**Background**

Builders of small foam model aircraft need a cheap mini servo, supplied with its arm, to move a rudder or elevator through a wire pushrod. The receiver sends a position command, and the servo must turn its arm to that angle and hold it. It replaces worn servos in airframes already in use, so the mounting and plug are fixed.

**Goals**

- Stall torque of 0.126 N·m at 4.8 V (sold as 0.13), and 0.04 N·m in normal work: 0.23 kg at 17.4 mm from the axis.
- Speed of 519°/s unloaded.
- Commanded travel of 180°.
- Pushrod positions from 6.4 to 17.4 mm from the axis, no more than 2.5 mm apart, for 1 mm wire. At stall the rod pulls 7.2 N at the outermost and 19.7 N at the innermost.
- The user can take the arm off and refit it in steps of 10° or less, then secure it with the 2 mm tapping screw from the aircraft kit.
- Factory cost of about 3 dollars, plug included.

**Constraints**

- 200,000 a year.
- The servo drops into a tray opening of 24.4 × 11.4 mm and is held by two 2 mm screws 29.2 mm apart.
- Room of 18 mm below the tray's top face and 19 mm above it, arm included.
- Mass of 10 g at most with the plug, not counting the lead's wire.
- Supply of 4.8 V from the receiver, about 3 W at stall.
- Command pulse of 3 to 5 V every 20 ms.
- Short three-wire lead with a JR-pattern plug: 2.54 mm pitch, 0.64 mm square pins, plus in the middle.
- Flown in dry weather but in humid summer air. Protection against rain is not asked for.

---

**What the tray and the rod ask for**

The tray opening decides most of the layout. A body of 24 × 11 mm leaves 0.2 mm a side, and walls of 0.9 mm leave a room of 22.2 × 9.2 mm just below the seam.

The worst rod load is at the inner hole: 126 N·mm / 6.4 mm = 19.7 N, acting sideways high above the housing. The outer hole gives the largest bending in the arm. The gears see the same stall torque in both cases.

**Standing the motor up**

I choose a flat-can brushed motor, 10 × 8 × 12 mm, rated at 18,600 rpm and 0.9 mN·m stalled. Angle is sensed by a 5 kΩ potentiometer with a body of 8.6 mm.

If the motor lies along the case, it takes 12 mm plus a 1.5 mm pinion. That leaves 8.7 mm for the potentiometer and no room for a wall round it, and the drive needs a crown gear. Standing up, motor and potentiometer take 18.6 of the 22.2 mm, and every gear is a plain spur. The motor stands at one end and the output at the other.

The board cannot stand beside the motor: 9.2 − 8 = 1.2 mm is too little for a 0.8 mm board with parts on it. It lies under the motor, where there is depth to spare.

**A ratio with almost no window**

Four greased stages at an assumed 90% each pass 0.66 of the torque. The torque target needs at least 126 / (0.9 × 0.656) = 213:1. The speed target allows at most 18,600 / 86.5 = 215:1. The pairs 9:46, 10:44, 11:32 and 7:23 give 215:1.

Three stages would save a gear, but each would need about 6:1. On 5.5 mm centres a 7:42 last pair has a module of 11 / 49 = 0.22 mm, against 0.35 mm for 7:23. The last pair carries about 33 N at the tooth, so I keep four stages.

The wheels are up to 9.4 mm across, so there is no width for shafts side by side. After the motor's pinion, the gears alternate between two axes 5.5 mm apart. The first and third gears spin on a 0.9 mm hardened steel pin. The second spins on the potentiometer's 1.4 mm shaft, under the output gear. The first wheel passes that shaft with 5.5 − 4.7 − 0.7 = 0.1 mm to spare.

**Teeth in humid air**

Moist nylon yields at about 45 MPa, acetal at about 65 MPa. A Lewis estimate with all play taken up, still to be tested, gives up to 54 MPa at stall in the teeth of the last two gears and at most 40 MPa in the others. The third gear and output gear are therefore acetal. Nylon has about 5 MPa in hand in the motor pinion and the first two gears; if the test shows less, they must be acetal too. Cut metal gears would be stronger, but the 3 dollar aim favours moulded ones.

**Holding the output**

The output gear, its 4.4 mm journal and the arm's spline are one piece. The journal runs in a collar moulded inside the cover's tower, with 0.07 mm of play. Ball bearings or a brass bush would wear better, but cost parts and money.

The lower bearing is the potentiometer's shaft, running in a bore of the carrier. With the rod in the inner hole it may see about 350 MPa at stall, slightly over the yield of brass, so I order the potentiometer with a hardened steel shaft. A separate output shaft would take this load off the potentiometer but needs another bearing and a coupling to the sensor. A push down on the arm goes through the second gear into the carrier, past the potentiometer.

The tabs belong to the cover, because the upper bearing is there. That bearing carries the larger side load, which then reaches the tray without crossing the case screws.

End stops cannot stand beside the output teeth, where less than 0.2 mm is free. A lug that rises above the wheel's top face meets two stops in the tower 5° beyond each end of travel.

**One carrier sets the centres**

A nylon carrier, with a deck 1.2 mm thick, sits half in the case and half in the cover. It holds motor, pin and potentiometer. One half of its mould forms all three shaft seats, so their centres can be held to 0.03 mm.

**Nylon shells**

Case and cover are injection moulded in nylon with 0.6° of draft. The small tower over the third gear has a wall of only 0.45 mm, and nylon flows into it more easily than ABS. At 200,000 a year moulds pay for every plastic piece except the flat label. The pin is cut, hardened and ground, and the label is die cut.

**Arm**

Forty-five spline teeth give steps of 8°. Six holes of 1.1 mm stand 2.2 mm apart. At stall on the outer hole the 1.3 mm blade sees about 22 MPa beside the hub: 7.2 N × 14.25 mm on a section 4.7 mm wide. That is under half of moist nylon's 45 MPa.

**Board and lead**

A controller compares the pulse with the potentiometer and drives the motor through a bridge of four MOSFETs. The board is soldered straight to two motor tags and three potentiometer legs: five joints, where five loose wires would need ten. That serves the cost aim.

The flat lead leaves through a soft boot. The boot drops into a slot open to the seam, and a tongue on the carrier pinches it. No wire crosses a moving joint.

**Assembly and service**

1. Press the pinion on the motor, the carrier over the motor, then the pin and potentiometer into the carrier.
2. Thread the lead through the boot, solder it to the board, and solder the board on from below.
3. Lower this unit into the case.
4. Drop on the first, second and third gears, then the output gear at neutral, greasing as they go in.
5. Fit the cover and four 1.2 × 9 mm screws.
6. Find both stops and store neutral and span; add label, arm and plug.

With the arm and the four screws off, the cover lifts and the gears come out. Motor and potentiometer must be unsoldered.

**Check against the brief**

- Stall torque: to be tested. 0.9 × 215 × 0.656 = 127 N·mm, with nothing in hand if grease or journal friction costs more than assumed. That friction must be worked out under the rod's pull; if torque is short, the ratio must rise, and the motor's speed with it.
- Working load: 0.23 kg × 9.81 × 17.4 mm = 39 N·mm, under a third of the calculated stall torque; met by calculation.
- Speed: 18,600 / 215 = 86.5 rpm, or 519°/s, with no margin for drag in the gears; not met, as any drag takes it below the target. Before release the drag must be measured and a faster motor of the same size chosen that makes up for it, with the same stall torque: a stronger one could overload the teeth.
- Travel: 180°, with stops at 190°; met mechanically.
- Rod positions: 6.4 to 17.4 mm in 2.2 mm steps for 1 mm wire; met.
- Rod loads: to be tested. With the rod in the inner hole the potentiometer's shaft may see about 350 MPa at stall; its hardened steel yields above 1000 MPa. The tabs need a stress sum, then a test, with the arm along the case.
- Arm steps and screw: 8°, with a 1.6 mm pilot; met. Until the user fits the screw, a pull of about 8 N may take the arm off.
- Tray: 24 × 11 mm body and 2.4 mm holes 29.2 mm apart; met in size. The boot sticks out 5.4 mm, so the servo must be tilted in with the boot first. From above the boot's flange to the far bottom edge it measures √(23.8² + 6.7²) = 24.7 mm, against 24.4 mm: not met unless the soft boot is squashed. The boot must sit lower and have a smaller flange, so that its top comes down by at least 1.2 mm; then the fit must be tested in a tray.
- Height: 15.6 mm below and 16.9 mm above the tray; met.
- Mass: 8.4 g, an estimate; to be weighed.
- Power: 4.8 V × 0.64 A = 3.1 W with the 18,600 rpm motor. The faster one will draw more at stall; whether it stays at "about 3 W" is to be worked out from its stall current, then tested.
- Plug: JR pattern, plus in the middle; met.
- Pulse: the input circuit is laid out for 3 to 5 V, but the controller's program is still to be written; to be tested.
- Humid air: acetal in the heavy stages serves it; to be tested. How far swelling nylon shifts the gear centres and closes the bores is still to be calculated.
- Volume: moulded pieces suit 200,000 a year.
- Cost: not costed; this must be done before release. Moulded gears, plain bearings and the directly soldered board serve it; the steel shaft may raise the potentiometer's price.

The model still has the 18,600 rpm motor; the faster one is not in it yet.

Some weak spots stay open. The teeth have little margin at stall, and there is no clutch, so a blow on the arm can strip them. A 6 V supply would raise 54 MPa to about 68 MPa at stall, over acetal's yield, so the label must limit the supply to 4.8 V. Free play at the arm may reach 2 to 3°. The buyer must be asked whether this play and gears that a blow can strip will do; the answer isn't in yet. The bearing bores need closer gauging than ordinary moulding.

design.py (build123d, millimetres) builds the pieces and their assembly, and ends with product, the parts list, where each made piece names the folder of its shop programs. Its other words: bodies: what moves as one, the first standing still; joins: how the copies of a body hold; joints: a tree, each at 0 in the pose drawn; couples: gears, screws, belts and cables; cables: drawn only; order: each copy with the way it comes from, and how far; show: about six seconds of the product at work; part_of: the larger machine; yearly: how many are made in a year; spec: the ratings, loads, sizes and flows of such a product; drives: what moves each axis; tools: tool points with their payload.

FILE: design.py
"""Mini hobby servo with a single arm: 4.8 V, 0.13 N m, 180 degrees, four plastic spur stages."""
import math

from build123d import *


LENGTH, WIDTH = 24, 11
SEAM_Z, TOP_Z = 15.6, 22
DRAFT = 0.6
WALL = 0.9
LIP, REBATE = 0.6, 0.6  # the wall left at the seam, and the depth of the carrier's rebate in each half
CASE_R, COVER_R, EDGE_R = 1, 0.4, 0.1
TAB_SPAN, TAB_T, TAB_R = 34.4, 1.2, 0.25
MOUNT_PITCH, MOUNT_D = 29.2, 2.4
TOWER_D, TOWER_Z, TOWER_R = 11, 27.2, 0.7
TURRET_D, TURRET_Z, TURRET_R = 4.7, 26.1, 0.45
CAP_D, CAP_Z, CAP_R = 2.4, 27.1, 0.25
BLEND_R, BLEND_BITE = 0.15, 0.01  # at the roots of the tabs and the cap; a blend runs out just inside the drafted wall
LABEL_X, LABEL_SIDE, LABEL_T = -6, 7.2, 0.1
ROOF_Z, CEILING_Z = TOP_Z - WALL, TOWER_Z - WALL

# Case screws
SCREW_X, SCREW_Y = 10.6, 4.1
HEAD_D, HEAD_H, SINK_D, SINK_H = 2, 0.5, 2.2, 0.65
SCREW_D, SCREW_L, SCREW_PITCH = 1.2, 9, 0.4
CLEAR_D, PILOT_D, PILOT_H, BOSS_D, POST_D = 1.4, 0.95, 4.3, 2.4, 3
SCREWS = [(sx * SCREW_X, sy * SCREW_Y) for sx in (-1, 1) for sy in (-1, 1)]

# Shafts. The seats of each piece are cored from one tool half, which holds their centres to 0.03
CENTRES = 5.5
PIN_X = 0
OUTPUT_X = PIN_X + CENTRES
MOTOR_X = PIN_X - CENTRES
PIN_D, PIN_L, PIN_Z, PIN_CHAMFER = 0.9, 11.5, 15.1, 0.1
BORE_PLAY, NEST_PLAY = 0.04, 0.15  # on the diameter; running bores are cored by ground pins and gauged to 0.01
PIN_GRIP, PIN_PLAY = 0.03, 0.02  # the pin is pressed upright into the carrier, and slips into the cover
SEAT_GRIP, BOSS_GRIP, SHAFT_GRIP = 0.1, 0.05, 0.012  # press fits of about 1%; flats, a peg and shoulders back them up
END_PLAY, FILM = 0.15, 0.05  # over each stack of gears, and between faces that run on one another
LEAD_IN, BREAK, INSIDE_R = 0.3, 0.15, 0.25  # a break of the edge serves where the mating piece has a chamfer too

# Gear train of 215 : 1 in nylon, sized as conditioned, with the last stage in acetal.
# Each stage: module, teeth of pinion and wheel, the pinion's shift, and both tip diameters
STAGES = [(0.2, 9, 46, 0.45, 2.35, 9.4), (0.2, 10, 44, 0.55, 2.58, 9.24), (0.25, 11, 32, 0.6, 3.48, 8.5), (0.35, 7, 23, 0.6, 3.4, 8.96)]
PRESSURE_ANGLE, BACKLASH, ROOT_GAP = 20, 0.1, 0.15  # backlash and root gap in modules
TOOTH_LEAD = 0.2  # the pinions' upper ends are chamfered for the wheel that drops into them
RATIOS = [wheel / pinion for _, pinion, wheel, *_ in STAGES]
# Underside, wheel face and whole height of the three compound gears
GEAR_Z, GEAR_FACE, GEAR_H = (16.35, 17.35, 18.7), (0.8, 1.15, 2.1), (2.3, 3.6, 6.5)
# The well in each underside sinks the gate's stub clear of all that runs: diameter and depth
WELL_D, WELL_H, THIRD_HUB_D = (4.8, 6.6, 5.8), (0.2, 0.3, 0.8), 2.6
PINION_Z, PINION_H, KEEPER_D = 16.3, 1.5, 1.6
WHEEL_ROOM_D, TOWER_BORE, TURRET_BORE = 9.7, 9.35, 3.8

# Output gear. Its foot stands on the second gear, and that on the carrier, so that a push on the arm bypasses the potentiometer
FOOT_Z, FOOT_D, OUTPUT_FACE, HOLLOW_D, HOLLOW_H = GEAR_Z[1] + GEAR_H[1] + FILM, 3, 4.15, 5.4, 2.6
JOURNAL_D, JOURNAL_PLAY = 4.4, 0.07  # journal and bore are each gauged to 0.02
COLLAR_D, COLLAR_Z = 5.8, FOOT_Z + OUTPUT_FACE + END_PLAY  # the bearing that hangs from the tower's roof
SPLINE_D, SPLINE_TEETH, SPLINE_DEPTH = 4.35, 45, 0.2
ARM_PILOT_D, ARM_PILOT_H = 1.6, 4.8  # for the 2 mm arm screw, which the user fits once the arm is set
CRUSH_R, CRUSH = 0.15, 0.05  # ribs on the bore's flat, so that the feedback has no play
TIP_ROOM = 0.5  # over the tip of the potentiometer's shaft
LUG_R, LUG_ANGLE, STOP_ANGLE = 4.35, 4 * 360 / STAGES[3][2], 12
NEUTRAL, TRAVEL, OVERTRAVEL = 90, 180, 5  # the arm stands across the case at neutral

# Arm
ARM_ANGLE = 112
HUB_D, HUB_Z, HUB_H, HUB_R = 6.3, 28.9, 3.6, 0.4
BLADE_T, BLADE_ROOT, BLADE_TIP, BLADE_R = 1.3, 5, 3.2, 0.35
LINK_HOLES, LINK_D, LINK_FIRST, LINK_PITCH = 6, 1.1, 6.4, 2.2
RECESS_D, RECESS_H, WEB_T, ARM_SCREW_D = 3.6, 0.5, 0.9, 2.1
SPLINE_GRIP = 0.05  # a thumb's push; the teeth carry the torque
REACH = LINK_FIRST + (LINK_HOLES - 1) * LINK_PITCH
SOCKET_H = HUB_H - RECESS_H - WEB_T
SPLINE_Z = HUB_Z + SOCKET_H

# Carrier and the case's ribs
DECK_Z, DECK_TOP = SEAM_Z - REBATE, SEAM_Z + REBATE
POCKET_T, JAW_W, TIE_W = 0.75, 4.6, 0.8
PIN_BOSS_D, SHAFT_BOSS_D, SHAFT_BOSS_GAP, BUSH_ROOM = 2.4, 4, 1.2, 0.5
GUIDE_X, GUIDE_W, GUIDE_T, GUIDE_H = -7, 2.4, 0.9, 2.4
PEG_X, PEG_D, PEG_H = -3.4, 1, 0.8
RIB_T, RIB_X, RIB_L = 0.6, 8.5, 4
DISH_X, DISH_L, DISH_W, DISH_H = 1, 4, 7.2, 0.2

# Motor, a flat can of the 1012 size
MOTOR_D, MOTOR_FLATS, CAN_L, CAN_R, END_CAP_L = 10, 8, 10.4, 0.4, 1.6
MOTOR_BOSS_D, MOTOR_BOSS_H, REAR_BOSS_H, MOTOR_SHAFT_D, MOTOR_FLAT = 4, 0.95, 0.5, 1, 0.2
MOTOR_TAG_X, TAIL_L, TAG_W, TAG_T = 3.6, 1.4, 0.9, 0.25
MOTOR_FOOT_Z = DECK_Z - CAN_L - END_CAP_L
BUSH_PLAY = 0.02  # the motor's sintered bushes

# Potentiometer, with long legs for the board
POT_D, POT_FLATS, POT_H, POT_BACK, POT_PLAY = 8.6, 7.4, 3.3, 0.5, 0.06
POT_SHAFT_D, POT_BUSH_D, POT_BUSH_H, POT_TIP_Z, POT_FLAT, POT_FLAT_L = 1.4, 3.2, 0.4, 25, 0.3, 2
POT_LEG_Y, POT_LEG_PITCH, POT_TAIL_W = -2.9, 1.5, 0.6
POT_Z = DECK_Z - POT_H
POT_LEGS = [(k * POT_LEG_PITCH, POT_LEG_Y) for k in (-1, 0, 1)]

# Board: it lies against the motor's end cap, and is soldered straight to the motor's tags and the potentiometer's legs
BOARD_X0, BOARD_X1, BOARD_W, BOARD_T, BOARD_CORNER = -10.5, 10.5, 8.4, 0.8, 2.4
BOARD_Z = MOTOR_FOOT_Z - BOARD_T
BOSS_HOLE_D, MOTOR_HOLE_D, POT_HOLE_D, LEAD_HOLE_D = 4.3, 1.2, 0.9, 0.6
LEAD_HOLE_X, LEAD_HOLE_PITCH, LEAD_RISE = 6.8, 1.3, 80
POT_HOLES = [(OUTPUT_X + x, y) for x, y in POT_LEGS]
MOTOR_HOLES = [(MOTOR_X + side * MOTOR_TAG_X, 0) for side in (-1, 1)]
LEAD_HOLES = [(LEAD_HOLE_X, k * LEAD_HOLE_PITCH) for k in (1, 0, -1)]

# Lead and boot
CORE_D, LEAD_Z = 1.1, 5.85
BOOT_L, BOOT_TIP_W, BOOT_TIP_H, BOOT_R = 5.4, 4, 1.7, 0.4
NECK_W, NECK_H, NECK_L = 4.5, 2.4, WALL + 0.1
FLANGE_W, FLANGE_H, FLANGE_T = 5.2, 3.6, 0.7
NECK_SQUEEZE, LEAD_SQUEEZE = 0.3, 0.1  # the tongue pinches the neck, and the boot's hole the lead
SLOT_H, SLOT_DRAFT = NECK_H - NECK_SQUEEZE, 1
WALL_X = LENGTH / 2 - (SEAM_Z - LEAD_Z) * math.tan(math.radians(DRAFT))

# Plug: JR servo standard, three sockets at 2.54 for 0.64 square pins
PLUG_L, PLUG_W, PLUG_T, PLUG_PITCH, PLUG_PIN = 14, 7.9, 2.6, 2.54, 0.64
CONTACT_L, CONTACT_W, CONTACT_X, CRIMP_L = 11, 1.6, 2, 3
LOOP_X, LOOP_R, PLUG_Y = 48, 10, -26
PLUG_X = LOOP_X + LOOP_R

UP = (Align.CENTER, Align.CENTER, Align.MIN)
DOWN = (Align.CENTER, Align.CENTER, Align.MAX)
AHEAD = (Align.MIN, Align.CENTER, Align.CENTER)


def polar(radius, degrees):
    return radius * math.cos(math.radians(degrees)), radius * math.sin(math.radians(degrees))


def involute(angle):
    return math.tan(angle) - angle


def teeth(module, count, shift, tip_d, mate_d):
    """Involute spur outline with rounded roots that clear the mate's tips; a tooth points along +x."""
    alpha = math.radians(PRESSURE_ANGLE)
    pitch_r, step = module * count / 2, 360 / count
    base_r, tip_r = pitch_r * math.cos(alpha), tip_d / 2
    root_r = CENTRES - mate_d / 2 - ROOT_GAP * module
    thickness = module * (math.pi / 2 + 2 * shift * math.tan(alpha) - BACKLASH / 2)

    def half_angle(radius):
        roll = math.acos(min(base_r / radius, 1))
        return math.degrees(thickness / 2 / pitch_r + involute(alpha) - involute(roll))

    heel_r = root_r + 0.25 * module
    start_r = max(base_r, heel_r)
    flank = [(r, half_angle(r)) for r in (heel_r, start_r + 0.15 * (tip_r - start_r), start_r + 0.55 * (tip_r - start_r), tip_r)]
    with BuildLine() as tooth:
        rise, fall = ([polar(r, side * a) for r, a in flank] for side in (-1, 1))
        Spline(rise)
        Line(rise[-1], fall[-1])
        Spline(fall)
        ThreePointArc(fall[0], polar(root_r, step / 2), polar(heel_r, step - flank[0][1]))
    with BuildSketch() as outline:
        make_face([Rot(0, 0, k * step) * edge for k in range(count) for edge in tooth.edges()])
    return outline.sketch


def pinion_teeth(stage, z, height):
    module, count, _, shift, tip_d, mate_d = STAGES[stage]
    with BuildPart() as pinion:
        extrude(Plane.XY.offset(z) * teeth(module, count, shift, tip_d, mate_d), height)
        with BuildSketch(Plane.XZ):
            with Locations((tip_d / 2, z + height)):
                Polygon((-LEAD_IN, 0), (LEAD_IN, -2 * TOOTH_LEAD), (LEAD_IN, 0), align=None)
        revolve(mode=Mode.SUBTRACT)
    return pinion.part


def wheel_outline(stage):
    """The wheel's shift makes up the common centre distance."""
    module, pinion, count, shift, mate_d, tip_d = STAGES[stage]
    alpha = math.radians(PRESSURE_ANGLE)
    working = math.acos(module * (pinion + count) / 2 * math.cos(alpha) / CENTRES)
    both_shifts = (involute(working) - involute(alpha)) * (pinion + count) / 2 / math.tan(alpha)
    return teeth(module, count, both_shifts - shift, tip_d, mate_d)


def spline_outline(diameter):
    step, tip, root = 360 / SPLINE_TEETH, diameter / 2, diameter / 2 - SPLINE_DEPTH
    corners = ((root, -0.4), (tip, -0.1), (tip, 0.1), (root, 0.4))
    with BuildSketch() as outline:
        Polygon(*[polar(r, (k + part) * step) for k in range(SPLINE_TEETH) for r, part in corners], align=None)
    return outline.sketch


def flatted(diameter, flats):
    """A round with two flats that face along y."""
    with BuildSketch() as outline:
        Circle(diameter / 2)
        Rectangle(diameter + 1, flats, mode=Mode.INTERSECT)
    return outline.sketch


def d_outline(diameter, flat):
    """A shaft's driving end, with a flat of that depth toward +x."""
    with BuildSketch() as outline:
        Circle(diameter / 2)
        with Locations((-flat, 0)):
            Rectangle(diameter, diameter + 1, mode=Mode.INTERSECT)
    return outline.sketch


def sector(inner, outer, middle, angle):
    a, b = middle - angle / 2, middle + angle / 2
    with BuildSketch() as outline:
        with BuildLine():
            Line(polar(inner, a), polar(outer, a))
            ThreePointArc(polar(outer, a), polar(outer, middle), polar(outer, b))
            Line(polar(outer, b), polar(inner, b))
            ThreePointArc(polar(inner, b), polar(inner, middle), polar(inner, a))
        make_face()
    return outline.sketch


def inside(wall, boss_d):
    """The room within a wall of that thickness, between the four screw bosses."""
    with BuildSketch() as outline:
        Rectangle(LENGTH - 2 * wall, WIDTH - 2 * wall)
        with Locations(*SCREWS):
            Circle(boss_d / 2, mode=Mode.SUBTRACT)
    return outline.sketch


def standing(outline, z, height, taper=DRAFT, edge=0):
    """A body that stands at height z and narrows upward, with its top edge rounded."""
    with BuildPart() as body:
        extrude(Plane.XY.offset(z) * outline, height, taper=taper)
        if edge:
            fillet(body.edges().group_by(Axis.Z)[-1], edge)
    return body.part


def hanging(outline, z, depth, taper=DRAFT, edge=0):
    """The same, hanging from height z; the outline is symmetric about x."""
    return Rot(180, 0, 0) * standing(outline, -z, depth, taper, edge)


def disc(x, diameter):
    with BuildSketch() as outline:
        with Locations((x, 0)):
            Circle(diameter / 2)
    return outline.sketch


def plan(length, width=WIDTH):
    with BuildSketch() as outline:
        Rectangle(length, width)
    return outline.sketch


def slot_width(z):
    """The lead slot in the case's end wall opens toward the seam."""
    return NECK_W + 2 * (z - LEAD_Z) * math.tan(math.radians(SLOT_DRAFT))


def case_skin():
    with BuildPart() as skin:
        add(hanging(plan(LENGTH), SEAM_Z, SEAM_Z))
        fillet(skin.edges() - skin.edges().group_by(Axis.Z)[-1], CASE_R)
        chamfer(skin.edges().group_by(Axis.Z)[-1], EDGE_R)
    return skin.part


def make_case():
    with BuildPart() as room:
        add(hanging(plan(LENGTH - 2 * WALL, WIDTH - 2 * WALL), SEAM_Z, SEAM_Z - WALL, edge=INSIDE_R))
        with Locations(*SCREWS):
            add(standing(disc(0, BOSS_D + 4 * EDGE_R), 0, SEAM_Z), mode=Mode.SUBTRACT)
    with BuildPart() as case:
        add(case_skin())
        add(room.part, mode=Mode.SUBTRACT)
        extrude(Plane.XY.offset(DECK_Z) * inside(LIP, BOSS_D), REBATE, mode=Mode.SUBTRACT)
        add(hanging(inside(LIP - EDGE_R, BOSS_D + 2 * EDGE_R), SEAM_Z, 2 * EDGE_R, 30), mode=Mode.SUBTRACT)
        # Two ribs on the floor catch the board, and with it motor and potentiometer, should they slip in the carrier
        for x, length in ((MOTOR_X, WIDTH - 2 * WALL), (RIB_X, RIB_L)):
            with Locations((x, 0)):
                add(standing(plan(RIB_T, length), WALL, BOARD_Z - END_PLAY - WALL))
        # A shallow dish keeps the floor clear of the bridge's two tall transistors
        with Locations((DISH_X, 0)):
            add(hanging(plan(DISH_L, DISH_W), WALL, DISH_H, 45), mode=Mode.SUBTRACT)
        # Slot for the boot, open to the seam, where it has a lead-in
        sill, throat = LEAD_Z - SLOT_H / 2, SEAM_Z - LEAD_IN
        edge = [(slot_width(sill) / 2, sill), (slot_width(throat) / 2, throat), (slot_width(throat) / 2 + LEAD_IN, SEAM_Z)]
        with BuildSketch(Plane.YZ.offset(LENGTH / 2)):
            Polygon(*edge, *[(-y, z) for y, z in reversed(edge)], align=None)
        extrude(amount=-2 * WALL, mode=Mode.SUBTRACT)
        with Locations(*[(x, y, SEAM_Z) for x, y in SCREWS]):
            Cone(PILOT_D / 2 - 0.04, PILOT_D / 2, PILOT_H, align=DOWN, mode=Mode.SUBTRACT)
            Cone(PILOT_D / 2 - 0.05, CLEAR_D / 2, SCREW_PITCH, align=DOWN, mode=Mode.SUBTRACT)
    return case.part


def cover_room():
    """All that is hollow under the cover"""
    turret_top = GEAR_Z[2] + GEAR_H[2] + END_PLAY
    pin_seat, bearing = (PIN_D + PIN_PLAY) / 2, (JOURNAL_D + JOURNAL_PLAY) / 2
    with BuildPart() as room:
        extrude(Plane.XY.offset(SEAM_Z) * inside(LIP, BOSS_D), REBATE)
        extrude(Plane.XY.offset(SEAM_Z) * inside(LIP - EDGE_R, BOSS_D + 2 * EDGE_R), 2 * EDGE_R, taper=30)
        add(standing(inside(WALL, POST_D), DECK_TOP, ROOF_Z - DECK_TOP, edge=INSIDE_R))
        # Room for the large wheels, the output wheel and the last pinion
        for x in (PIN_X, OUTPUT_X):
            add(standing(disc(x, WHEEL_ROOM_D), DECK_TOP, ROOF_Z - DECK_TOP))
        add(standing(disc(OUTPUT_X, TOWER_BORE), ROOF_Z, CEILING_Z - ROOF_Z, edge=INSIDE_R))
        add(standing(disc(PIN_X, TURRET_BORE), ROOF_Z, turret_top - ROOF_Z))
        # The bearing's collar, and two stops that meet the output gear's lug just beyond the commanded travel
        add(hanging(disc(OUTPUT_X, COLLAR_D), CEILING_Z, CEILING_Z - COLLAR_Z), mode=Mode.SUBTRACT)
        middle = TRAVEL / 2 + OVERTRAVEL + LUG_ANGLE / 2 + STOP_ANGLE / 2
        for side in (-1, 1):
            stop = sector(JOURNAL_D / 2, TOWER_BORE / 2, side * middle, STOP_ANGLE)
            extrude(Pos(OUTPUT_X, 0, CEILING_Z) * stop, CEILING_Z - COLLAR_Z - FILM, dir=(0, 0, -1), mode=Mode.SUBTRACT)
        # A peg keeps the motor's pinion from riding up its shaft
        add(hanging(disc(MOTOR_X, KEEPER_D), ROOF_Z, ROOF_Z - PINION_Z - PINION_H - END_PLAY), mode=Mode.SUBTRACT)
        # The pin's upper seat and the output bearing, each with a lead-in
        for x, radius, foot, top in ((PIN_X, pin_seat, turret_top, PIN_Z + PIN_L + FILM), (OUTPUT_X, bearing, COLLAR_Z, TOWER_Z)):
            with Locations((x, 0, foot)):
                Cylinder(radius, top - foot, align=UP)
                Cone(radius + LEAD_IN, radius, LEAD_IN, align=UP)
        with Locations(*[(x, y, SEAM_Z) for x, y in SCREWS]):
            Cone(CLEAR_D / 2 + 0.06, CLEAR_D / 2, TOP_Z - SINK_H - SEAM_Z, align=UP)
    return room.part


def slab(length, height, corner):
    """A drafted block of the cover's width that stands on the seam, with rounded corners and top edges."""
    with BuildPart() as block:
        add(standing(plan(length), SEAM_Z, height))
        fillet(block.edges().group_by(Axis.Z)[1], corner)
        fillet(block.edges().group_by(Axis.Z)[-1], EDGE_R)
    return block.part


def blend(x, z):
    """The section of a blend in the corner between a wall at x and a floor at z, which lies on the side away from the middle."""
    side = math.copysign(1, x)
    with BuildSketch(Plane.XZ) as section:
        with Locations((x, z)):
            Rectangle(2 * BLEND_R, BLEND_R, align=(Align.CENTER, Align.MIN))
        with Locations((x + side * BLEND_R, z + BLEND_R)):
            Circle(BLEND_R, mode=Mode.SUBTRACT)
    return section.sketch


def make_cover():
    tab_top = SEAM_Z + TAB_T
    tab_root = LENGTH / 2 - (TAB_T + BLEND_R) * math.tan(math.radians(DRAFT)) - BLEND_BITE
    with BuildPart() as cover:
        add(standing(disc(OUTPUT_X, TOWER_D), ROOF_Z, TOWER_Z - ROOF_Z, edge=TOWER_R))
        add(standing(plan(LENGTH), SEAM_Z, TOWER_Z), mode=Mode.INTERSECT)  # the tower runs flush into the side walls
        add(slab(LENGTH, TOP_Z - SEAM_Z, COVER_R))
        add(slab(TAB_SPAN, TAB_T, TAB_R))
        add(standing(disc(PIN_X, TURRET_D), TOP_Z, TURRET_Z - TOP_Z, edge=TURRET_R))
        add(standing(disc(PIN_X, CAP_D), TURRET_Z, CAP_Z - TURRET_Z, edge=CAP_R))
        revolve(blend(CAP_D / 2 - BLEND_BITE, TURRET_Z))
        for side in (-1, 1):
            extrude(blend(side * tab_root, tab_top), WIDTH / 2 - COVER_R, both=True)
        add(cover_room(), mode=Mode.SUBTRACT)
        with Locations(*[(side * MOUNT_PITCH / 2, 0, tab_top) for side in (-1, 1)]):
            Hole(MOUNT_D / 2, TAB_T)
        with Locations(*[(x, y, TOP_Z) for x, y in SCREWS]):
            Hole(SINK_D / 2, SINK_H)
    return cover.part


def make_carrier():
    """The gear deck: it holds motor, pin and potentiometer, bears the potentiometer's shaft, and lines up the two case halves"""
    pin_thrust, shaft_thrust = (GEAR_Z[k] + WELL_H[k] - FILM for k in (0, 1))
    pin_seat, shaft_bore = (PIN_D - PIN_GRIP) / 2, (POT_SHAFT_D + BORE_PLAY) / 2
    with BuildPart() as carrier:
        # Under the deck: the potentiometer's pocket, whose chamfer leads the carrier into the case, two jaws round the motor's ends, and a tie to the tongue
        extrude(Pos(OUTPUT_X, 0, POT_Z) * flatted(POT_D + 2 * POCKET_T, POT_FLATS + 2 * POCKET_T), POT_H)
        chamfer(carrier.edges().group_by(Axis.Z)[0], LEAD_IN)
        with BuildSketch(Plane.XY.offset(POT_Z)):
            with Locations((WALL + NEST_PLAY - LENGTH / 2, 0)):
                Rectangle(LENGTH / 2 + CENTRES / 2, JAW_W, align=(Align.MIN, Align.CENTER))
            with Locations((LENGTH / 2 - WALL - POCKET_T / 2, 0)):
                Rectangle(2 * POCKET_T, TIE_W)
        extrude(amount=POT_H)
        add(standing(disc(MOTOR_X, MOTOR_D - SEAT_GRIP), POT_Z, POT_H, 0, CAN_R - SEAT_GRIP / 2), mode=Mode.SUBTRACT)
        with Locations((MOTOR_X, 0, POT_Z)):
            Cone(MOTOR_D / 2 + BREAK, (MOTOR_D - SEAT_GRIP) / 2, LEAD_IN + BREAK, align=UP, mode=Mode.SUBTRACT)
        # The potentiometer is pressed in from below, up to the deck; its flats key it
        with Locations((OUTPUT_X, 0)):
            add(standing(flatted(POT_D - SEAT_GRIP, POT_FLATS - SEAT_GRIP), POT_Z, POT_H, 0), mode=Mode.SUBTRACT)
            add(standing(flatted(POT_D + BREAK, POT_FLATS + BREAK), POT_Z, LEAD_IN, 30), mode=Mode.SUBTRACT)
        extrude(Plane.XY.offset(DECK_Z) * inside(LIP + NEST_PLAY / 2, BOSS_D + NEST_PLAY), 2 * REBATE)
        # The tongue closes the lead slot and pinches the boot
        for z in (LEAD_Z + SLOT_H / 2, SEAM_Z):
            with BuildSketch(Plane((LENGTH / 2 - (WALL + EDGE_R) / 2, 0, z))):
                Rectangle(WALL + EDGE_R - 2 * (SEAM_Z - z) * math.tan(math.radians(DRAFT)), slot_width(z) - NEST_PLAY)
        loft()
        # Thrust boss of the first gear, and seat of the gear pin
        with Locations((PIN_X, 0, pin_thrust)):
            Cylinder(PIN_BOSS_D / 2, pin_thrust - DECK_TOP, align=DOWN)
            Cylinder(pin_seat, pin_thrust - PIN_Z, align=DOWN, mode=Mode.SUBTRACT)
            Cone(pin_seat, pin_seat + LEAD_IN, LEAD_IN, align=DOWN, mode=Mode.SUBTRACT)
        # Thrust boss of the second gear and lower bearing of the output; it is cut back where the first gear passes
        with BuildSketch(Plane.XY.offset(DECK_TOP)):
            add(disc(OUTPUT_X, SHAFT_BOSS_D))
            add(disc(PIN_X, WHEEL_ROOM_D), mode=Mode.SUBTRACT)
            with Locations((OUTPUT_X, 0)):
                Rectangle(SHAFT_BOSS_D, SHAFT_BOSS_GAP, align=(Align.MAX, Align.CENTER), mode=Mode.SUBTRACT)
        extrude(amount=shaft_thrust - DECK_TOP)
        with Locations((OUTPUT_X, 0, DECK_Z)):
            Cylinder(shaft_bore, shaft_thrust - DECK_Z, align=UP, mode=Mode.SUBTRACT)
            Cylinder(POT_BUSH_D / 2 + NEST_PLAY, BUSH_ROOM, align=UP, mode=Mode.SUBTRACT)
        with Locations((OUTPUT_X, 0, DECK_Z + BUSH_ROOM)):
            Cone(shaft_bore + LEAD_IN, shaft_bore, LEAD_IN, align=UP, mode=Mode.SUBTRACT)
        # Seat of the motor's bearing boss, and a peg that clocks the motor
        with Locations((MOTOR_X, 0, DECK_Z)):
            Cylinder((MOTOR_BOSS_D - BOSS_GRIP) / 2, 2 * REBATE, align=UP, mode=Mode.SUBTRACT)
            Cone(MOTOR_BOSS_D / 2 + BREAK, (MOTOR_BOSS_D - BOSS_GRIP) / 2, BREAK, align=UP, mode=Mode.SUBTRACT)
        add(hanging(disc(MOTOR_X + PEG_X, PEG_D), DECK_Z, PEG_H, edge=LEAD_IN))
        # Two guides turn the cover true about the output's journal before the pin meets its seat
        y = WIDTH / 2 - WALL - NEST_PLAY / 2
        guide = [(y - GUIDE_T, 0), (y, 0), (y, 2 * GUIDE_H / 3), (y - GUIDE_T / 2, GUIDE_H), (y - GUIDE_T, GUIDE_H)]
        with BuildSketch(Plane.YZ.offset(GUIDE_X)):
            with Locations((0, DECK_TOP)):
                Polygon(*guide, align=None)
            mirror(about=Plane.YZ)
        extrude(amount=GUIDE_W / 2, both=True)
    return carrier.part


def pinion_mouth():
    """The lead-in of the motor pinion's bore"""
    return standing(d_outline(MOTOR_SHAFT_D + EDGE_R, MOTOR_FLAT), 0, BREAK, 25)


def make_motor_pinion():
    """Pressed on the flat of the motor's shaft, down to its step"""
    with BuildPart() as pinion:
        add(pinion_teeth(0, 0, PINION_H))
        extrude(d_outline(MOTOR_SHAFT_D - SHAFT_GRIP, MOTOR_FLAT), PINION_H, mode=Mode.SUBTRACT)
        add(pinion_mouth(), mode=Mode.SUBTRACT)
    return pinion.part


def gear_bore(index):
    """Radius; the second gear spins on the potentiometer's shaft, the others on the pin."""
    return ((PIN_D, POT_SHAFT_D, PIN_D)[index] + BORE_PLAY) / 2


def gear_underside(index):
    """The well and the bore's lead-in. A boss of the carrier stands in the first two wells; the third gear has a hub there"""
    bore, depth = gear_bore(index), WELL_H[index]
    with BuildPart() as hollow:
        add(standing(disc(0, WELL_D[index]), 0, depth, edge=EDGE_R))
        if index == 2:
            add(hanging(disc(0, THIRD_HUB_D), depth, depth), mode=Mode.SUBTRACT)
        with Locations((0, 0, 0 if index == 2 else depth)):
            Cone(bore + LEAD_IN, bore, LEAD_IN, align=UP)
    return hollow.part


def compound_gear(index):
    """The wheel of one stage under the pinion of the next"""
    with BuildPart() as gear:
        extrude(wheel_outline(index), GEAR_FACE[index])
        add(pinion_teeth(index + 1, GEAR_FACE[index], GEAR_H[index] - GEAR_FACE[index]))
        Cylinder(gear_bore(index), GEAR_H[index], align=UP, mode=Mode.SUBTRACT)
        add(gear_underside(index), mode=Mode.SUBTRACT)
    return gear.part


def make_first_gear():
    return compound_gear(0)


def make_second_gear():
    return compound_gear(1)


def make_third_gear():
    return compound_gear(2)


def make_output_gear():
    """Wheel, journal and spline in one; the arm points along +x."""
    with BuildPart() as gear:
        extrude(Rot(0, 0, -NEUTRAL) * wheel_outline(3), OUTPUT_FACE)
        add(standing(disc(0, HOLLOW_D), 0, HOLLOW_H, edge=2 * INSIDE_R), mode=Mode.SUBTRACT)
        Cone(FOOT_D / 2, FOOT_D / 2 + FILM, OUTPUT_FACE, align=UP)
        with Locations((0, 0, OUTPUT_FACE)):
            Cylinder(JOURNAL_D / 2, TOWER_Z - FOOT_Z - OUTPUT_FACE, align=UP)
        # The stop lug stands on teeth that never mesh, opposite the gear pin at neutral
        extrude(sector(COLLAR_D / 2 + INSIDE_R, LUG_R, -NEUTRAL, LUG_ANGLE), CEILING_Z - END_PLAY - FILM - FOOT_Z, dir=(0, 0, 1))
        extrude(Plane.XY.offset(TOWER_Z - FOOT_Z) * spline_outline(SPLINE_D), SPLINE_Z - TOWER_Z)
        with BuildSketch(Plane.XZ):
            with Locations((SPLINE_D / 2, SPLINE_Z - FOOT_Z)):
                Polygon((-0.3, 0), (0.1, -0.4), (0.1, 0), align=None)
        revolve(mode=Mode.SUBTRACT)
        # Bore for the potentiometer's shaft: round where the shaft is bent, then a funnel onto the driving flat and its ribs
        bore, round_l = POT_SHAFT_D / 2, POT_TIP_Z - POT_FLAT_L + END_PLAY - FOOT_Z
        with BuildSketch():
            add(d_outline(POT_SHAFT_D, POT_FLAT))
            with Locations(*[(bore - POT_FLAT - CRUSH + CRUSH_R, side * bore / 2) for side in (-1, 1)]):
                Circle(CRUSH_R, mode=Mode.SUBTRACT)
        extrude(amount=POT_TIP_Z + TIP_ROOM - FOOT_Z, mode=Mode.SUBTRACT)
        Cylinder(bore, round_l, align=UP, mode=Mode.SUBTRACT)
        Cone(bore + LEAD_IN, bore, LEAD_IN, align=UP, mode=Mode.SUBTRACT)
        with Locations((0, 0, round_l)):
            Cone(bore, bore - POT_FLAT - 2 * CRUSH, 2 * LEAD_IN, align=UP, mode=Mode.SUBTRACT)
        with Locations((0, 0, SPLINE_Z - FOOT_Z)):
            Cone(ARM_PILOT_D / 2 - 0.06, ARM_PILOT_D / 2, ARM_PILOT_H, align=DOWN, mode=Mode.SUBTRACT)
    return gear.part


def make_arm():
    with BuildPart() as arm:
        Cylinder(HUB_D / 2, HUB_H - BLADE_T, align=UP)
        fillet(arm.edges().group_by(Axis.Z)[0], HUB_R)
        with BuildSketch(Plane.XY.offset(HUB_H - BLADE_T)) as blade:
            with BuildLine():
                Polyline((REACH, BLADE_TIP / 2), (0, BLADE_ROOT / 2), (0, -BLADE_ROOT / 2), (REACH, -BLADE_TIP / 2))
                TangentArc((REACH, -BLADE_TIP / 2), (REACH, BLADE_TIP / 2), tangent=(REACH, (BLADE_ROOT - BLADE_TIP) / 2))
            make_face()
            Circle(HUB_D / 2)
            fillet(blade.vertices().filter_by(lambda v: 0 < v.X < HUB_D / 2 and abs(v.Y) > 1), 1.5)
        extrude(amount=BLADE_T)
        fillet(arm.edges().group_by(Axis.Z)[-1], BLADE_R)
        with Locations(*[(LINK_FIRST + k * LINK_PITCH, 0, HUB_H) for k in range(LINK_HOLES)]):
            Hole(LINK_D / 2, BLADE_T)
        with Locations((0, 0, HUB_H)):
            Cone(RECESS_D / 2 - 0.15, RECESS_D / 2, RECESS_H, align=DOWN, mode=Mode.SUBTRACT)
            Hole(ARM_SCREW_D / 2)
        with Locations((0, 0, HUB_H - RECESS_H)):
            Cone(ARM_SCREW_D / 2, ARM_SCREW_D / 2 + EDGE_R, EDGE_R, align=DOWN, mode=Mode.SUBTRACT)
        # Splined socket with a lead-in
        extrude(spline_outline(SPLINE_D - SPLINE_GRIP), SOCKET_H, mode=Mode.SUBTRACT)
        Cone(SPLINE_D / 2 + 0.1, SPLINE_D / 2 - 0.25, 0.35, align=UP, mode=Mode.SUBTRACT)
    return arm.part


def make_gear_pin():
    """Carries the first and third gears, between blind holes of carrier and cover"""
    with BuildPart() as pin:
        Cylinder(PIN_D / 2, PIN_L, align=UP)
        chamfer(pin.edges().filter_by(GeomType.CIRCLE), PIN_CHAMFER)
    return pin.part


def lead_way():
    """The boot's hole, at its inner end; it grips the flat lead."""
    with BuildSketch(Plane.YZ.offset(-NECK_L - FLANGE_T)) as way:
        SlotOverall(3 * CORE_D, CORE_D - LEAD_SQUEEZE)
    return way.sketch


def make_boot():
    """Strain relief; x = 0 is the outer face of the case's end wall."""
    with BuildPart() as boot:
        with BuildSketch(Plane.YZ):
            RectangleRounded(NECK_W, NECK_H, BOOT_R)
        with BuildSketch(Plane.YZ.offset(BOOT_L)):
            RectangleRounded(BOOT_TIP_W, BOOT_TIP_H, BOOT_R)
        loft()
        # The neck lies in the wall's slot, between two flanges that open toward wall and tongue
        with BuildSketch(Plane.YZ):
            Rectangle(NECK_W, NECK_H)
        extrude(amount=-NECK_L)
        with BuildSketch(Plane.YZ, Plane.YZ.offset(-NECK_L - FLANGE_T)):
            RectangleRounded(FLANGE_W, FLANGE_H, BOOT_R)
        extrude(amount=FLANGE_T)
        with BuildSketch(Plane.XZ):
            with Locations((0, FLANGE_H / 2)):
                Polygon((-NECK_L - LEAD_IN, 0), (-NECK_L, -LEAD_IN), (0, -LEAD_IN), (LEAD_IN, 0), align=None)
            mirror(about=Plane.XZ)
        extrude(amount=FLANGE_W / 2, both=True, mode=Mode.SUBTRACT)
        extrude(lead_way(), BOOT_L + NECK_L + FLANGE_T, mode=Mode.SUBTRACT)
    return boot.part


def make_label():
    with BuildPart() as label:
        Box(LABEL_SIDE, LABEL_SIDE, LABEL_T, align=UP)
    return label.part


def board_corners():
    """The board's outline; its corners are cut to pass the screw bosses"""
    y = BOARD_W / 2
    half = [(BOARD_X0, BOARD_CORNER - y), (BOARD_X0 + BOARD_CORNER, -y), (BOARD_X1 - BOARD_CORNER, -y), (BOARD_X1, BOARD_CORNER - y)]
    return half + [(x, -y) for x, y in reversed(half)]


def make_board():
    with BuildPart() as board:
        with BuildSketch():
            Polygon(*board_corners(), align=None)
            for places, diameter in (([(MOTOR_X, 0)], BOSS_HOLE_D), (MOTOR_HOLES, MOTOR_HOLE_D), (POT_HOLES, POT_HOLE_D), (LEAD_HOLES, LEAD_HOLE_D)):
                with Locations(*places):
                    Circle(diameter / 2, mode=Mode.SUBTRACT)
        extrude(amount=BOARD_T)
    return board.part


def make_motor():
    """Can with its front bearing boss and a locating hole; the front face is at z = 0"""
    with BuildPart() as motor:
        extrude(flatted(MOTOR_D, MOTOR_FLATS), -CAN_L)
        fillet(motor.edges().group_by(Axis.Z)[-1], CAN_R)
        Cylinder(MOTOR_BOSS_D / 2, MOTOR_BOSS_H, align=UP)
        chamfer(motor.edges().group_by(Axis.Z)[-1], BREAK)
        Hole((MOTOR_SHAFT_D + BUSH_PLAY) / 2)
        with Locations((PEG_X, 0)):
            Hole(PEG_D / 2 + FILM, PEG_H + END_PLAY)
    return motor.part


def make_motor_cap():
    """Brush holder with the rear bush and two solder tags"""
    with BuildPart() as cap:
        extrude(flatted(MOTOR_D, MOTOR_FLATS), END_CAP_L)
        chamfer(cap.edges().group_by(Axis.Z)[0], LEAD_IN)
        Cylinder(MOTOR_BOSS_D / 2, REAR_BOSS_H, align=DOWN)
        chamfer(cap.edges().group_by(Axis.Z)[0], LEAD_IN)
        Cylinder((MOTOR_SHAFT_D + BUSH_PLAY) / 2, END_CAP_L, align=UP, mode=Mode.SUBTRACT)
        with Locations(*[(side * MOTOR_TAG_X, 0) for side in (-1, 1)]):
            Box(TAG_W, TAG_T, TAIL_L, align=DOWN)
        chamfer(cap.edges().group_by(Axis.Z)[0].filter_by(Axis.Y), LEAD_IN)
    return cap.part


def make_motor_shaft():
    with BuildPart() as shaft:
        Cylinder(MOTOR_SHAFT_D / 2, PINION_Z - MOTOR_FOOT_Z, align=UP)
        extrude(Plane.XY.offset(PINION_Z - MOTOR_FOOT_Z) * d_outline(MOTOR_SHAFT_D, MOTOR_FLAT), PINION_H)
        chamfer(shaft.edges().group_by(Axis.Z)[-1], BREAK)
    return shaft.part


def make_potentiometer():
    """Body with its shaft's bush and three legs, whose shoulders stand on the board"""
    leg_l = POT_Z - MOTOR_FOOT_Z
    with BuildPart() as pot:
        extrude(flatted(POT_D, POT_FLATS), POT_H)
        chamfer(pot.edges().group_by(Axis.Z)[-1], LEAD_IN)
        with Locations((0, 0, POT_H)):
            Cylinder(POT_BUSH_D / 2, POT_BUSH_H, align=UP)
        with Locations((0, 0, POT_BACK)):
            Cylinder((POT_SHAFT_D + POT_PLAY) / 2, POT_H, align=UP, mode=Mode.SUBTRACT)
        with Locations(*POT_LEGS):
            Box(POT_HOLE_D + LEAD_IN, TAG_T, leg_l, align=DOWN)
            Box(POT_TAIL_W, TAG_T, leg_l + TAIL_L, align=DOWN)
        chamfer(pot.edges().group_by(Axis.Z)[0].filter_by(Axis.Y), BREAK)
    return pot.part


def make_potentiometer_shaft():
    """It runs in the carrier; the second gear spins on it, and the output gear drives its flat"""
    step = POT_TIP_Z - POT_FLAT_L - POT_Z
    with BuildPart() as shaft:
        with Locations((0, 0, POT_BACK)):
            Cylinder(POT_SHAFT_D / 2, step - POT_BACK, align=UP)
        extrude(Plane.XY.offset(step) * d_outline(POT_SHAFT_D, POT_FLAT), POT_FLAT_L)
        chamfer(shaft.edges().group_by(Axis.Z)[-1], BREAK)
    return shaft.part


def make_screw():
    with BuildPart() as screw:
        Cylinder(HEAD_D / 2, HEAD_H, align=UP)
        fillet(screw.edges().group_by(Axis.Z)[-1], 0.15)
        Cylinder(SCREW_D / 2, SCREW_L, align=DOWN)
        chamfer(screw.edges().group_by(Axis.Z)[0], 0.3)
        for turn in (0, 90):  # cross recess, size 00
            with BuildSketch(Plane.XZ.rotated((0, 0, turn))):
                Polygon((-0.8, HEAD_H), (-0.2, -0.15), (0.2, -0.15), (0.8, HEAD_H), align=None)
            extrude(amount=0.19, both=True, mode=Mode.SUBTRACT)
        with Locations((0, 0, HEAD_H)):
            Cone(0.1, 0.5, 0.6, align=DOWN, mode=Mode.SUBTRACT)
    return screw.part


def make_plug():
    """Housing; the lead enters at x = 0, and two bevels key it in the receiver"""
    ways = [k * PLUG_PITCH for k in (-1, 0, 1)]
    with BuildPart() as plug:
        Box(PLUG_L, PLUG_W, PLUG_T, align=AHEAD)
        chamfer(plug.edges().filter_by(Axis.X).group_by(Axis.Z)[0], 0.5)
        with Locations(*[(0, y) for y in ways]):
            Box(CONTACT_X + CONTACT_L, CONTACT_W, CONTACT_W, align=AHEAD, mode=Mode.SUBTRACT)
            Box(PLUG_L, PLUG_PIN + 0.3, PLUG_PIN + 0.3, align=AHEAD, mode=Mode.SUBTRACT)
        with Locations(*[(PLUG_L / 2, y, PLUG_T / 2) for y in ways]):  # latch windows
            Box(3, 1.4, 1.2, align=AHEAD, mode=Mode.SUBTRACT)
    return plug.part


def make_contact():
    """Crimp socket"""
    with BuildPart() as contact:
        Box(CONTACT_L, CONTACT_W, CONTACT_W, align=AHEAD)
        with BuildSketch(Plane.YZ):
            Circle(CORE_D / 2)
        extrude(amount=CRIMP_L, mode=Mode.SUBTRACT)
        with BuildSketch(Plane.YZ.offset(CONTACT_L)):
            Rectangle(PLUG_PIN, PLUG_PIN)
        extrude(amount=-2 * CRIMP_L, mode=Mode.SUBTRACT)
    return contact.part


def meshed(stage, wheel_angle, toward):
    """The angle of a stage's pinion, which lies in the direction toward from its wheel."""
    return toward + 180 + 180 / STAGES[stage][1] - (wheel_angle - toward) * RATIOS[stage]


THIRD_ANGLE = meshed(3, ARM_ANGLE - NEUTRAL, 180)
SECOND_ANGLE = meshed(2, THIRD_ANGLE, 0)
FIRST_ANGLE = meshed(1, SECOND_ANGLE, 180)
MOTOR_ANGLE = meshed(0, FIRST_ANGLE, 180)


def on_frame(way):
    return [["frame", list(point), list(heading)] for point, heading in way]


def lead_core(k):
    """One core of the flat lead, k = 1 on the far side: from its hole in the board, through the boot, along the floor to its contact."""
    y, z, radius, socket_x = k * CORE_D, CORE_D / 2, LOOP_R + k * CORE_D, PLUG_X + k * PLUG_PITCH
    return on_frame([
        ((*LEAD_HOLES[1 - k], MOTOR_FOOT_Z), (1, 0, math.tan(math.radians(LEAD_RISE)))),
        ((WALL_X - NECK_L - FLANGE_T, y, LEAD_Z), (1, 0, 0)), ((WALL_X + BOOT_L, y, LEAD_Z), (1, 0, 0)),
        ((21.4, y - 0.3, 5.3), (1, -0.1, -0.45)), ((24.3, y - 0.6, 2.7), (1, -0.2, -1.05)), ((29.2, y - 1.9, z), (1, -0.1, 0)),
        ((36.5, y - 1.1, z), (1, 0.18, 0)), ((43, y - 0.3, z), (1, 0.09, 0)), ((LOOP_X, y, z), (1, 0, 0)),
        ((LOOP_X + radius, -LOOP_R, z), (0, -1, 0)), ((LOOP_X + radius, PLUG_Y + 8, z), (0, -1, 0)),
        ((socket_x, PLUG_Y, PLUG_T / 2), (0, -1, 0)), ((socket_x, PLUG_Y - CONTACT_X - CRIMP_L, PLUG_T / 2), (0, -1, 0))])

if __name__ == "__main__":
    screw, contact = make_screw(), make_contact()
    assembly = Compound(children=[
        Location() * make_case(),  # Case-1
        Location() * make_cover(),  # Cover-1
        Location() * make_carrier(),  # Carrier-1
        Location((0, 0, BOARD_Z)) * make_board(),  # Board-1
        Location((WALL_X, 0, LEAD_Z)) * make_boot(),  # Boot-1
        Location((MOTOR_X, 0, DECK_Z)) * make_motor(),  # Motor-1
        Location((MOTOR_X, 0, MOTOR_FOOT_Z)) * make_motor_cap(),  # Motor cap-1
        Location((MOTOR_X, 0, MOTOR_FOOT_Z), (0, 0, MOTOR_ANGLE)) * make_motor_shaft(),  # Motor shaft-1
        Location((MOTOR_X, 0, PINION_Z), (0, 0, MOTOR_ANGLE)) * make_motor_pinion(),  # Motor pinion-1
        Location((OUTPUT_X, 0, POT_Z)) * make_potentiometer(),  # Potentiometer-1
        Location((OUTPUT_X, 0, POT_Z), (0, 0, ARM_ANGLE)) * make_potentiometer_shaft(),  # Potentiometer shaft-1
        Location((PIN_X, 0, PIN_Z)) * make_gear_pin(),  # Gear pin-1
        Location((PIN_X, 0, GEAR_Z[0]), (0, 0, FIRST_ANGLE)) * make_first_gear(),  # First gear-1
        Location((OUTPUT_X, 0, GEAR_Z[1]), (0, 0, SECOND_ANGLE)) * make_second_gear(),  # Second gear-1
        Location((PIN_X, 0, GEAR_Z[2]), (0, 0, THIRD_ANGLE)) * make_third_gear(),  # Third gear-1
        Location((OUTPUT_X, 0, FOOT_Z), (0, 0, ARM_ANGLE)) * make_output_gear(),  # Output gear-1
        Location((OUTPUT_X, 0, HUB_Z), (0, 0, ARM_ANGLE)) * make_arm(),  # Arm-1
        *[Location((x, y, TOP_Z - SINK_H)) * screw for x, y in SCREWS],  # Screw
        Location((LABEL_X, 0, TOP_Z)) * make_label(),  # Label-1
        Location((PLUG_X, PLUG_Y, PLUG_T / 2), (0, 0, -90)) * make_plug(),  # Plug-1
        *[Location((PLUG_X + k * PLUG_PITCH, PLUG_Y - CONTACT_X, PLUG_T / 2), (0, 0, -90)) * contact for k in (-1, 0, 1)],  # Contact
    ])

MOTOR = "brushed DC motor 1012, 4.8 V, 18600 rpm, 0.9 mN m and 0.64 A stalled"
POT = "servo potentiometer 5k linear, 240 degrees, with board legs and hardened steel shaft"
PLUG = "JR servo plug, 3 ways, 2.54 mm, 6 V 3 A"
CONTACTS = ["Contact-1", "Contact-2", "Contact-3"]
BLACK, RED, WHITE = "black plastic", "#d0141e plastic", "white plastic"
STALL = 0.126
HOLE_AT = {r: list(Vector(OUTPUT_X, 0, HUB_Z + HUB_H - BLADE_T / 2) + Vector(polar(r, ARM_ANGLE))) for r in (LINK_FIRST, REACH)}
Z = [0, 0, 1]

product = {
    "name": "Mini hobby servo with arm",
    "yearly": 200000,
    "pieces": {
        "Case": {"folder": "case", "material": "PA6", "finish": "black plastic"},
        "Cover": {"folder": "cover", "material": "PA6", "finish": "black plastic"},
        "Carrier": {"folder": "carrier", "material": "PA6", "finish": "black plastic"},
        "Motor pinion": {"folder": "motor_pinion", "material": "PA6", "finish": "white plastic"},
        "First gear": {"folder": "first_gear", "material": "PA6", "finish": "white plastic"},
        "Second gear": {"folder": "second_gear", "material": "PA6", "finish": "white plastic"},
        "Third gear": {"folder": "third_gear", "material": "acetal (POM)", "finish": "white plastic"},
        "Output gear": {"folder": "output_gear", "material": "acetal (POM)", "finish": "white plastic"},
        "Arm": {"folder": "arm", "material": "PA6", "finish": "white plastic"},
        "Gear pin": {"folder": "gear_pin", "material": "stainless steel 420", "finish": "stainless steel"},
        "Boot": {"folder": "boot", "material": "TPE", "finish": "black rubber"},
        "Label": {"folder": "label", "material": "PET", "finish": "#dcdde0 plastic"},
        "Board": {"folder": "board", "material": "FR4", "finish": "green plastic"},
        "Motor": {"bought": MOTOR, "material": "steel", "finish": "zinc steel", "grams": 2.8},
        "Motor cap": {"bought": MOTOR, "material": "PA6", "finish": "black plastic", "grams": 0.2},
        "Motor shaft": {"bought": MOTOR, "material": "steel", "finish": "steel", "grams": 0.1},
        "Potentiometer": {"bought": POT, "material": "PA6", "finish": "#1f5fa8 plastic", "grams": 0.5},
        "Potentiometer shaft": {"bought": POT, "material": "stainless steel 420", "finish": "stainless steel", "grams": 0.15},
        "Screw": {"bought": "cross-head tapping screw 1.2 x 9, small pan head", "material": "steel", "finish": "zinc steel", "grams": 0.08,
                  "threads": [{"male": True, "d": SCREW_D, "pitch": -SCREW_PITCH, "from": [0, 0, 0], "to": [0, 0, -SCREW_L]}]},
        "Plug": {"bought": PLUG, "material": "PA6", "finish": "black plastic", "grams": 0.2},
        "Contact": {"bought": PLUG, "material": "brass", "finish": "brass", "grams": 0.07},
    },
    "bodies": {
        "frame": ["Case-1"],
        "output": ["Output gear-1", "Arm-1", "Potentiometer shaft-1"],
        "third gear": ["Third gear-1"],
        "second gear": ["Second gear-1"],
        "first gear": ["First gear-1"],
        "rotor": ["Motor shaft-1", "Motor pinion-1"],
    },
    # The output gear is keyed on the potentiometer's flat and shut in under the tower; only its two crush ribs grip
    "joins": [
        ["Motor-1", "Carrier-1", "press"],
        ["Potentiometer-1", "Carrier-1", "press"],
        ["Gear pin-1", "Carrier-1", "press"],
        ["Board-1", "Motor cap-1", "solder"],
        ["Board-1", "Potentiometer-1", "solder"],
        ["Motor pinion-1", "Motor shaft-1", "press"],
        ["Arm-1", "Output gear-1", "press"],
        ["Label-1", "Cover-1", "glue"],  # self-adhesive
    ],
    # The output's range is the commanded one; lug and stops meet 5 degrees beyond each end.
    # The second gear spins on the potentiometer's shaft, which turns with the output; it is listed on the frame
    "joints": [
        {"name": "output", "type": "hinge", "on": "frame", "moves": "output", "at": [OUTPUT_X, 0, CEILING_Z], "axis": Z,
         "range": [NEUTRAL - TRAVEL / 2 - ARM_ANGLE, NEUTRAL + TRAVEL / 2 - ARM_ANGLE]},
        {"name": "third gear", "type": "hinge", "on": "frame", "moves": "third gear", "at": [PIN_X, 0, GEAR_Z[2]], "axis": Z},
        {"name": "second gear", "type": "hinge", "on": "frame", "moves": "second gear", "at": [OUTPUT_X, 0, GEAR_Z[1]], "axis": Z},
        {"name": "first gear", "type": "hinge", "on": "frame", "moves": "first gear", "at": [PIN_X, 0, GEAR_Z[0]], "axis": Z},
        {"name": "rotor", "type": "hinge", "on": "frame", "moves": "rotor", "at": [MOTOR_X, 0, DECK_Z], "axis": Z},
    ],
    "couples": [
        {"follows": "third gear", "drive": "output", "ratio": -RATIOS[3], "between": ["Third gear-1", "Output gear-1"]},
        {"follows": "second gear", "drive": "third gear", "ratio": -RATIOS[2], "between": ["Second gear-1", "Third gear-1"]},
        {"follows": "first gear", "drive": "second gear", "ratio": -RATIOS[1], "between": ["First gear-1", "Second gear-1"]},
        {"follows": "rotor", "drive": "first gear", "ratio": -RATIOS[0], "between": ["Motor pinion-1", "First gear-1"]},
    ],
    # 0.9 mN m x 215 x 0.9 a greased stage = 0.127 N m stalled; 18600 rpm / 215 = 519 degrees a second
    # At stall, with all play taken up, the tooth roots see 54 MPa at most (Lewis) in acetal, which yields at 65, and 40 in nylon, which yields at 45 when moist
    "drives": [{"joint": "output", "by": ["Motor-1", "Motor shaft-1"], "rated": 0.04, "peak": STALL, "speed": 519, "brake": False}],
    "tools": [{"on": "Arm-1", "at": HOLE_AT[REACH], "payload_kg": 0.23}],
    # Supply: 4.8 V (6 V at most) from the receiver, 10 mA idle and 0.64 A stalled, by the red and black cores (28 AWG) to J1.
    # Logic: VDD, 4.2 V (5.4 at most) and 5 mA, through the diode D1 and its own capacitor, for the controller U1 and the potentiometer.
    # Command: a pulse of 3 to 5 V every 20 ms on the white core, through the transistor Q5 to an input of U1. Without pulses the bridge stops driving; there is no stop button or brake.
    # Motor: bridge Q1 to Q4 (3.6 A), each gate on its own pin of U1, with dead time; the motor's tags are soldered in M1.
    # Potentiometer: VDD, U1's 12-bit analogue input and ground; its legs are soldered in RV1.
    # U1 is loaded on the panel through two pads of its own; its program is not part of this design
    "cables": [
        *[{"d": CORE_D, "finish": finish, "through": lead_core(k)} for k, finish in ((1, BLACK), (0, RED), (-1, WHITE))],
    ],
    "order": [
        {"put": ["Case-1"]},
        # The board, with lead and boot on it, is soldered to motor and potentiometer from below; this makes one rigid unit with the carrier
        {"group": "drive", "steps": [
            {"put": ["Motor-1", "Motor cap-1", "Motor shaft-1"]},
            {"put": ["Motor pinion-1"], "from": Z, "travel": 5},
            {"put": ["Carrier-1"], "from": Z, "travel": 15},
            {"put": ["Gear pin-1"], "from": Z, "travel": 12},
            {"put": ["Potentiometer-1", "Potentiometer shaft-1"], "from": [0, 0, -1], "travel": 15},
            {"put": ["Boot-1"], "from": [0, 0, -1], "travel": 8},
            {"put": ["Board-1"], "from": [0, 0, -1], "travel": 8},
        ]},
        {"put": ["@drive"], "from": Z, "travel": 18},  # one gripper holds the deck, the other leads the boot down its slot by the nose
        # Silicone grease goes on the pin, the potentiometer's shaft, the thrust faces, the teeth and the output's journal
        {"put": ["First gear-1"], "from": Z, "travel": 12},
        {"put": ["Second gear-1"], "from": Z, "travel": 12},
        {"put": ["Third gear-1"], "from": Z, "travel": 10},
        {"put": ["Output gear-1"], "from": Z, "travel": 8},  # at neutral, to which the potentiometer's flat has been turned
        {"put": ["Cover-1"], "from": Z, "travel": 18},
        {"put": ["Screw-1", "Screw-2", "Screw-3", "Screw-4"], "from": Z, "travel": 12},
        # The final test finds both stops and stores neutral, span and clock trim in U1, through the lead
        {"put": ["Label-1"], "from": Z, "travel": 12},
        {"put": ["Arm-1"], "from": Z, "travel": 6},
        {"put": ["Plug-1", *CONTACTS], "from": Z, "travel": 6},  # the contacts are crimped on the lead, then latched in the housing
    ],
    "show": [
        {"move": {"output": NEUTRAL - ARM_ANGLE}, "seconds": 0.6},
        {"move": {"output": NEUTRAL - TRAVEL / 2 - ARM_ANGLE}, "seconds": 1.1},
        {"move": {"output": NEUTRAL + TRAVEL / 2 - ARM_ANGLE}, "seconds": 1.8},
        {"move": {"output": NEUTRAL - 45 - ARM_ANGLE}, "seconds": 1.1},
        {"move": {"output": NEUTRAL + 45 - ARM_ANGLE}, "seconds": 0.8},
        {"move": {"output": 0}, "seconds": 0.6},
    ],
    "spec": {"grams": 8.4, "volts": 4.8, "watts": 3,
             "loads": [{"on": "Arm-1", "newtons": round(1000 * STALL / r, 1), "way": [*polar(1, ARM_ANGLE + 90), 0], "at": at} for r, at in HOLE_AT.items()]},
    "part_of": "model aircraft",
}
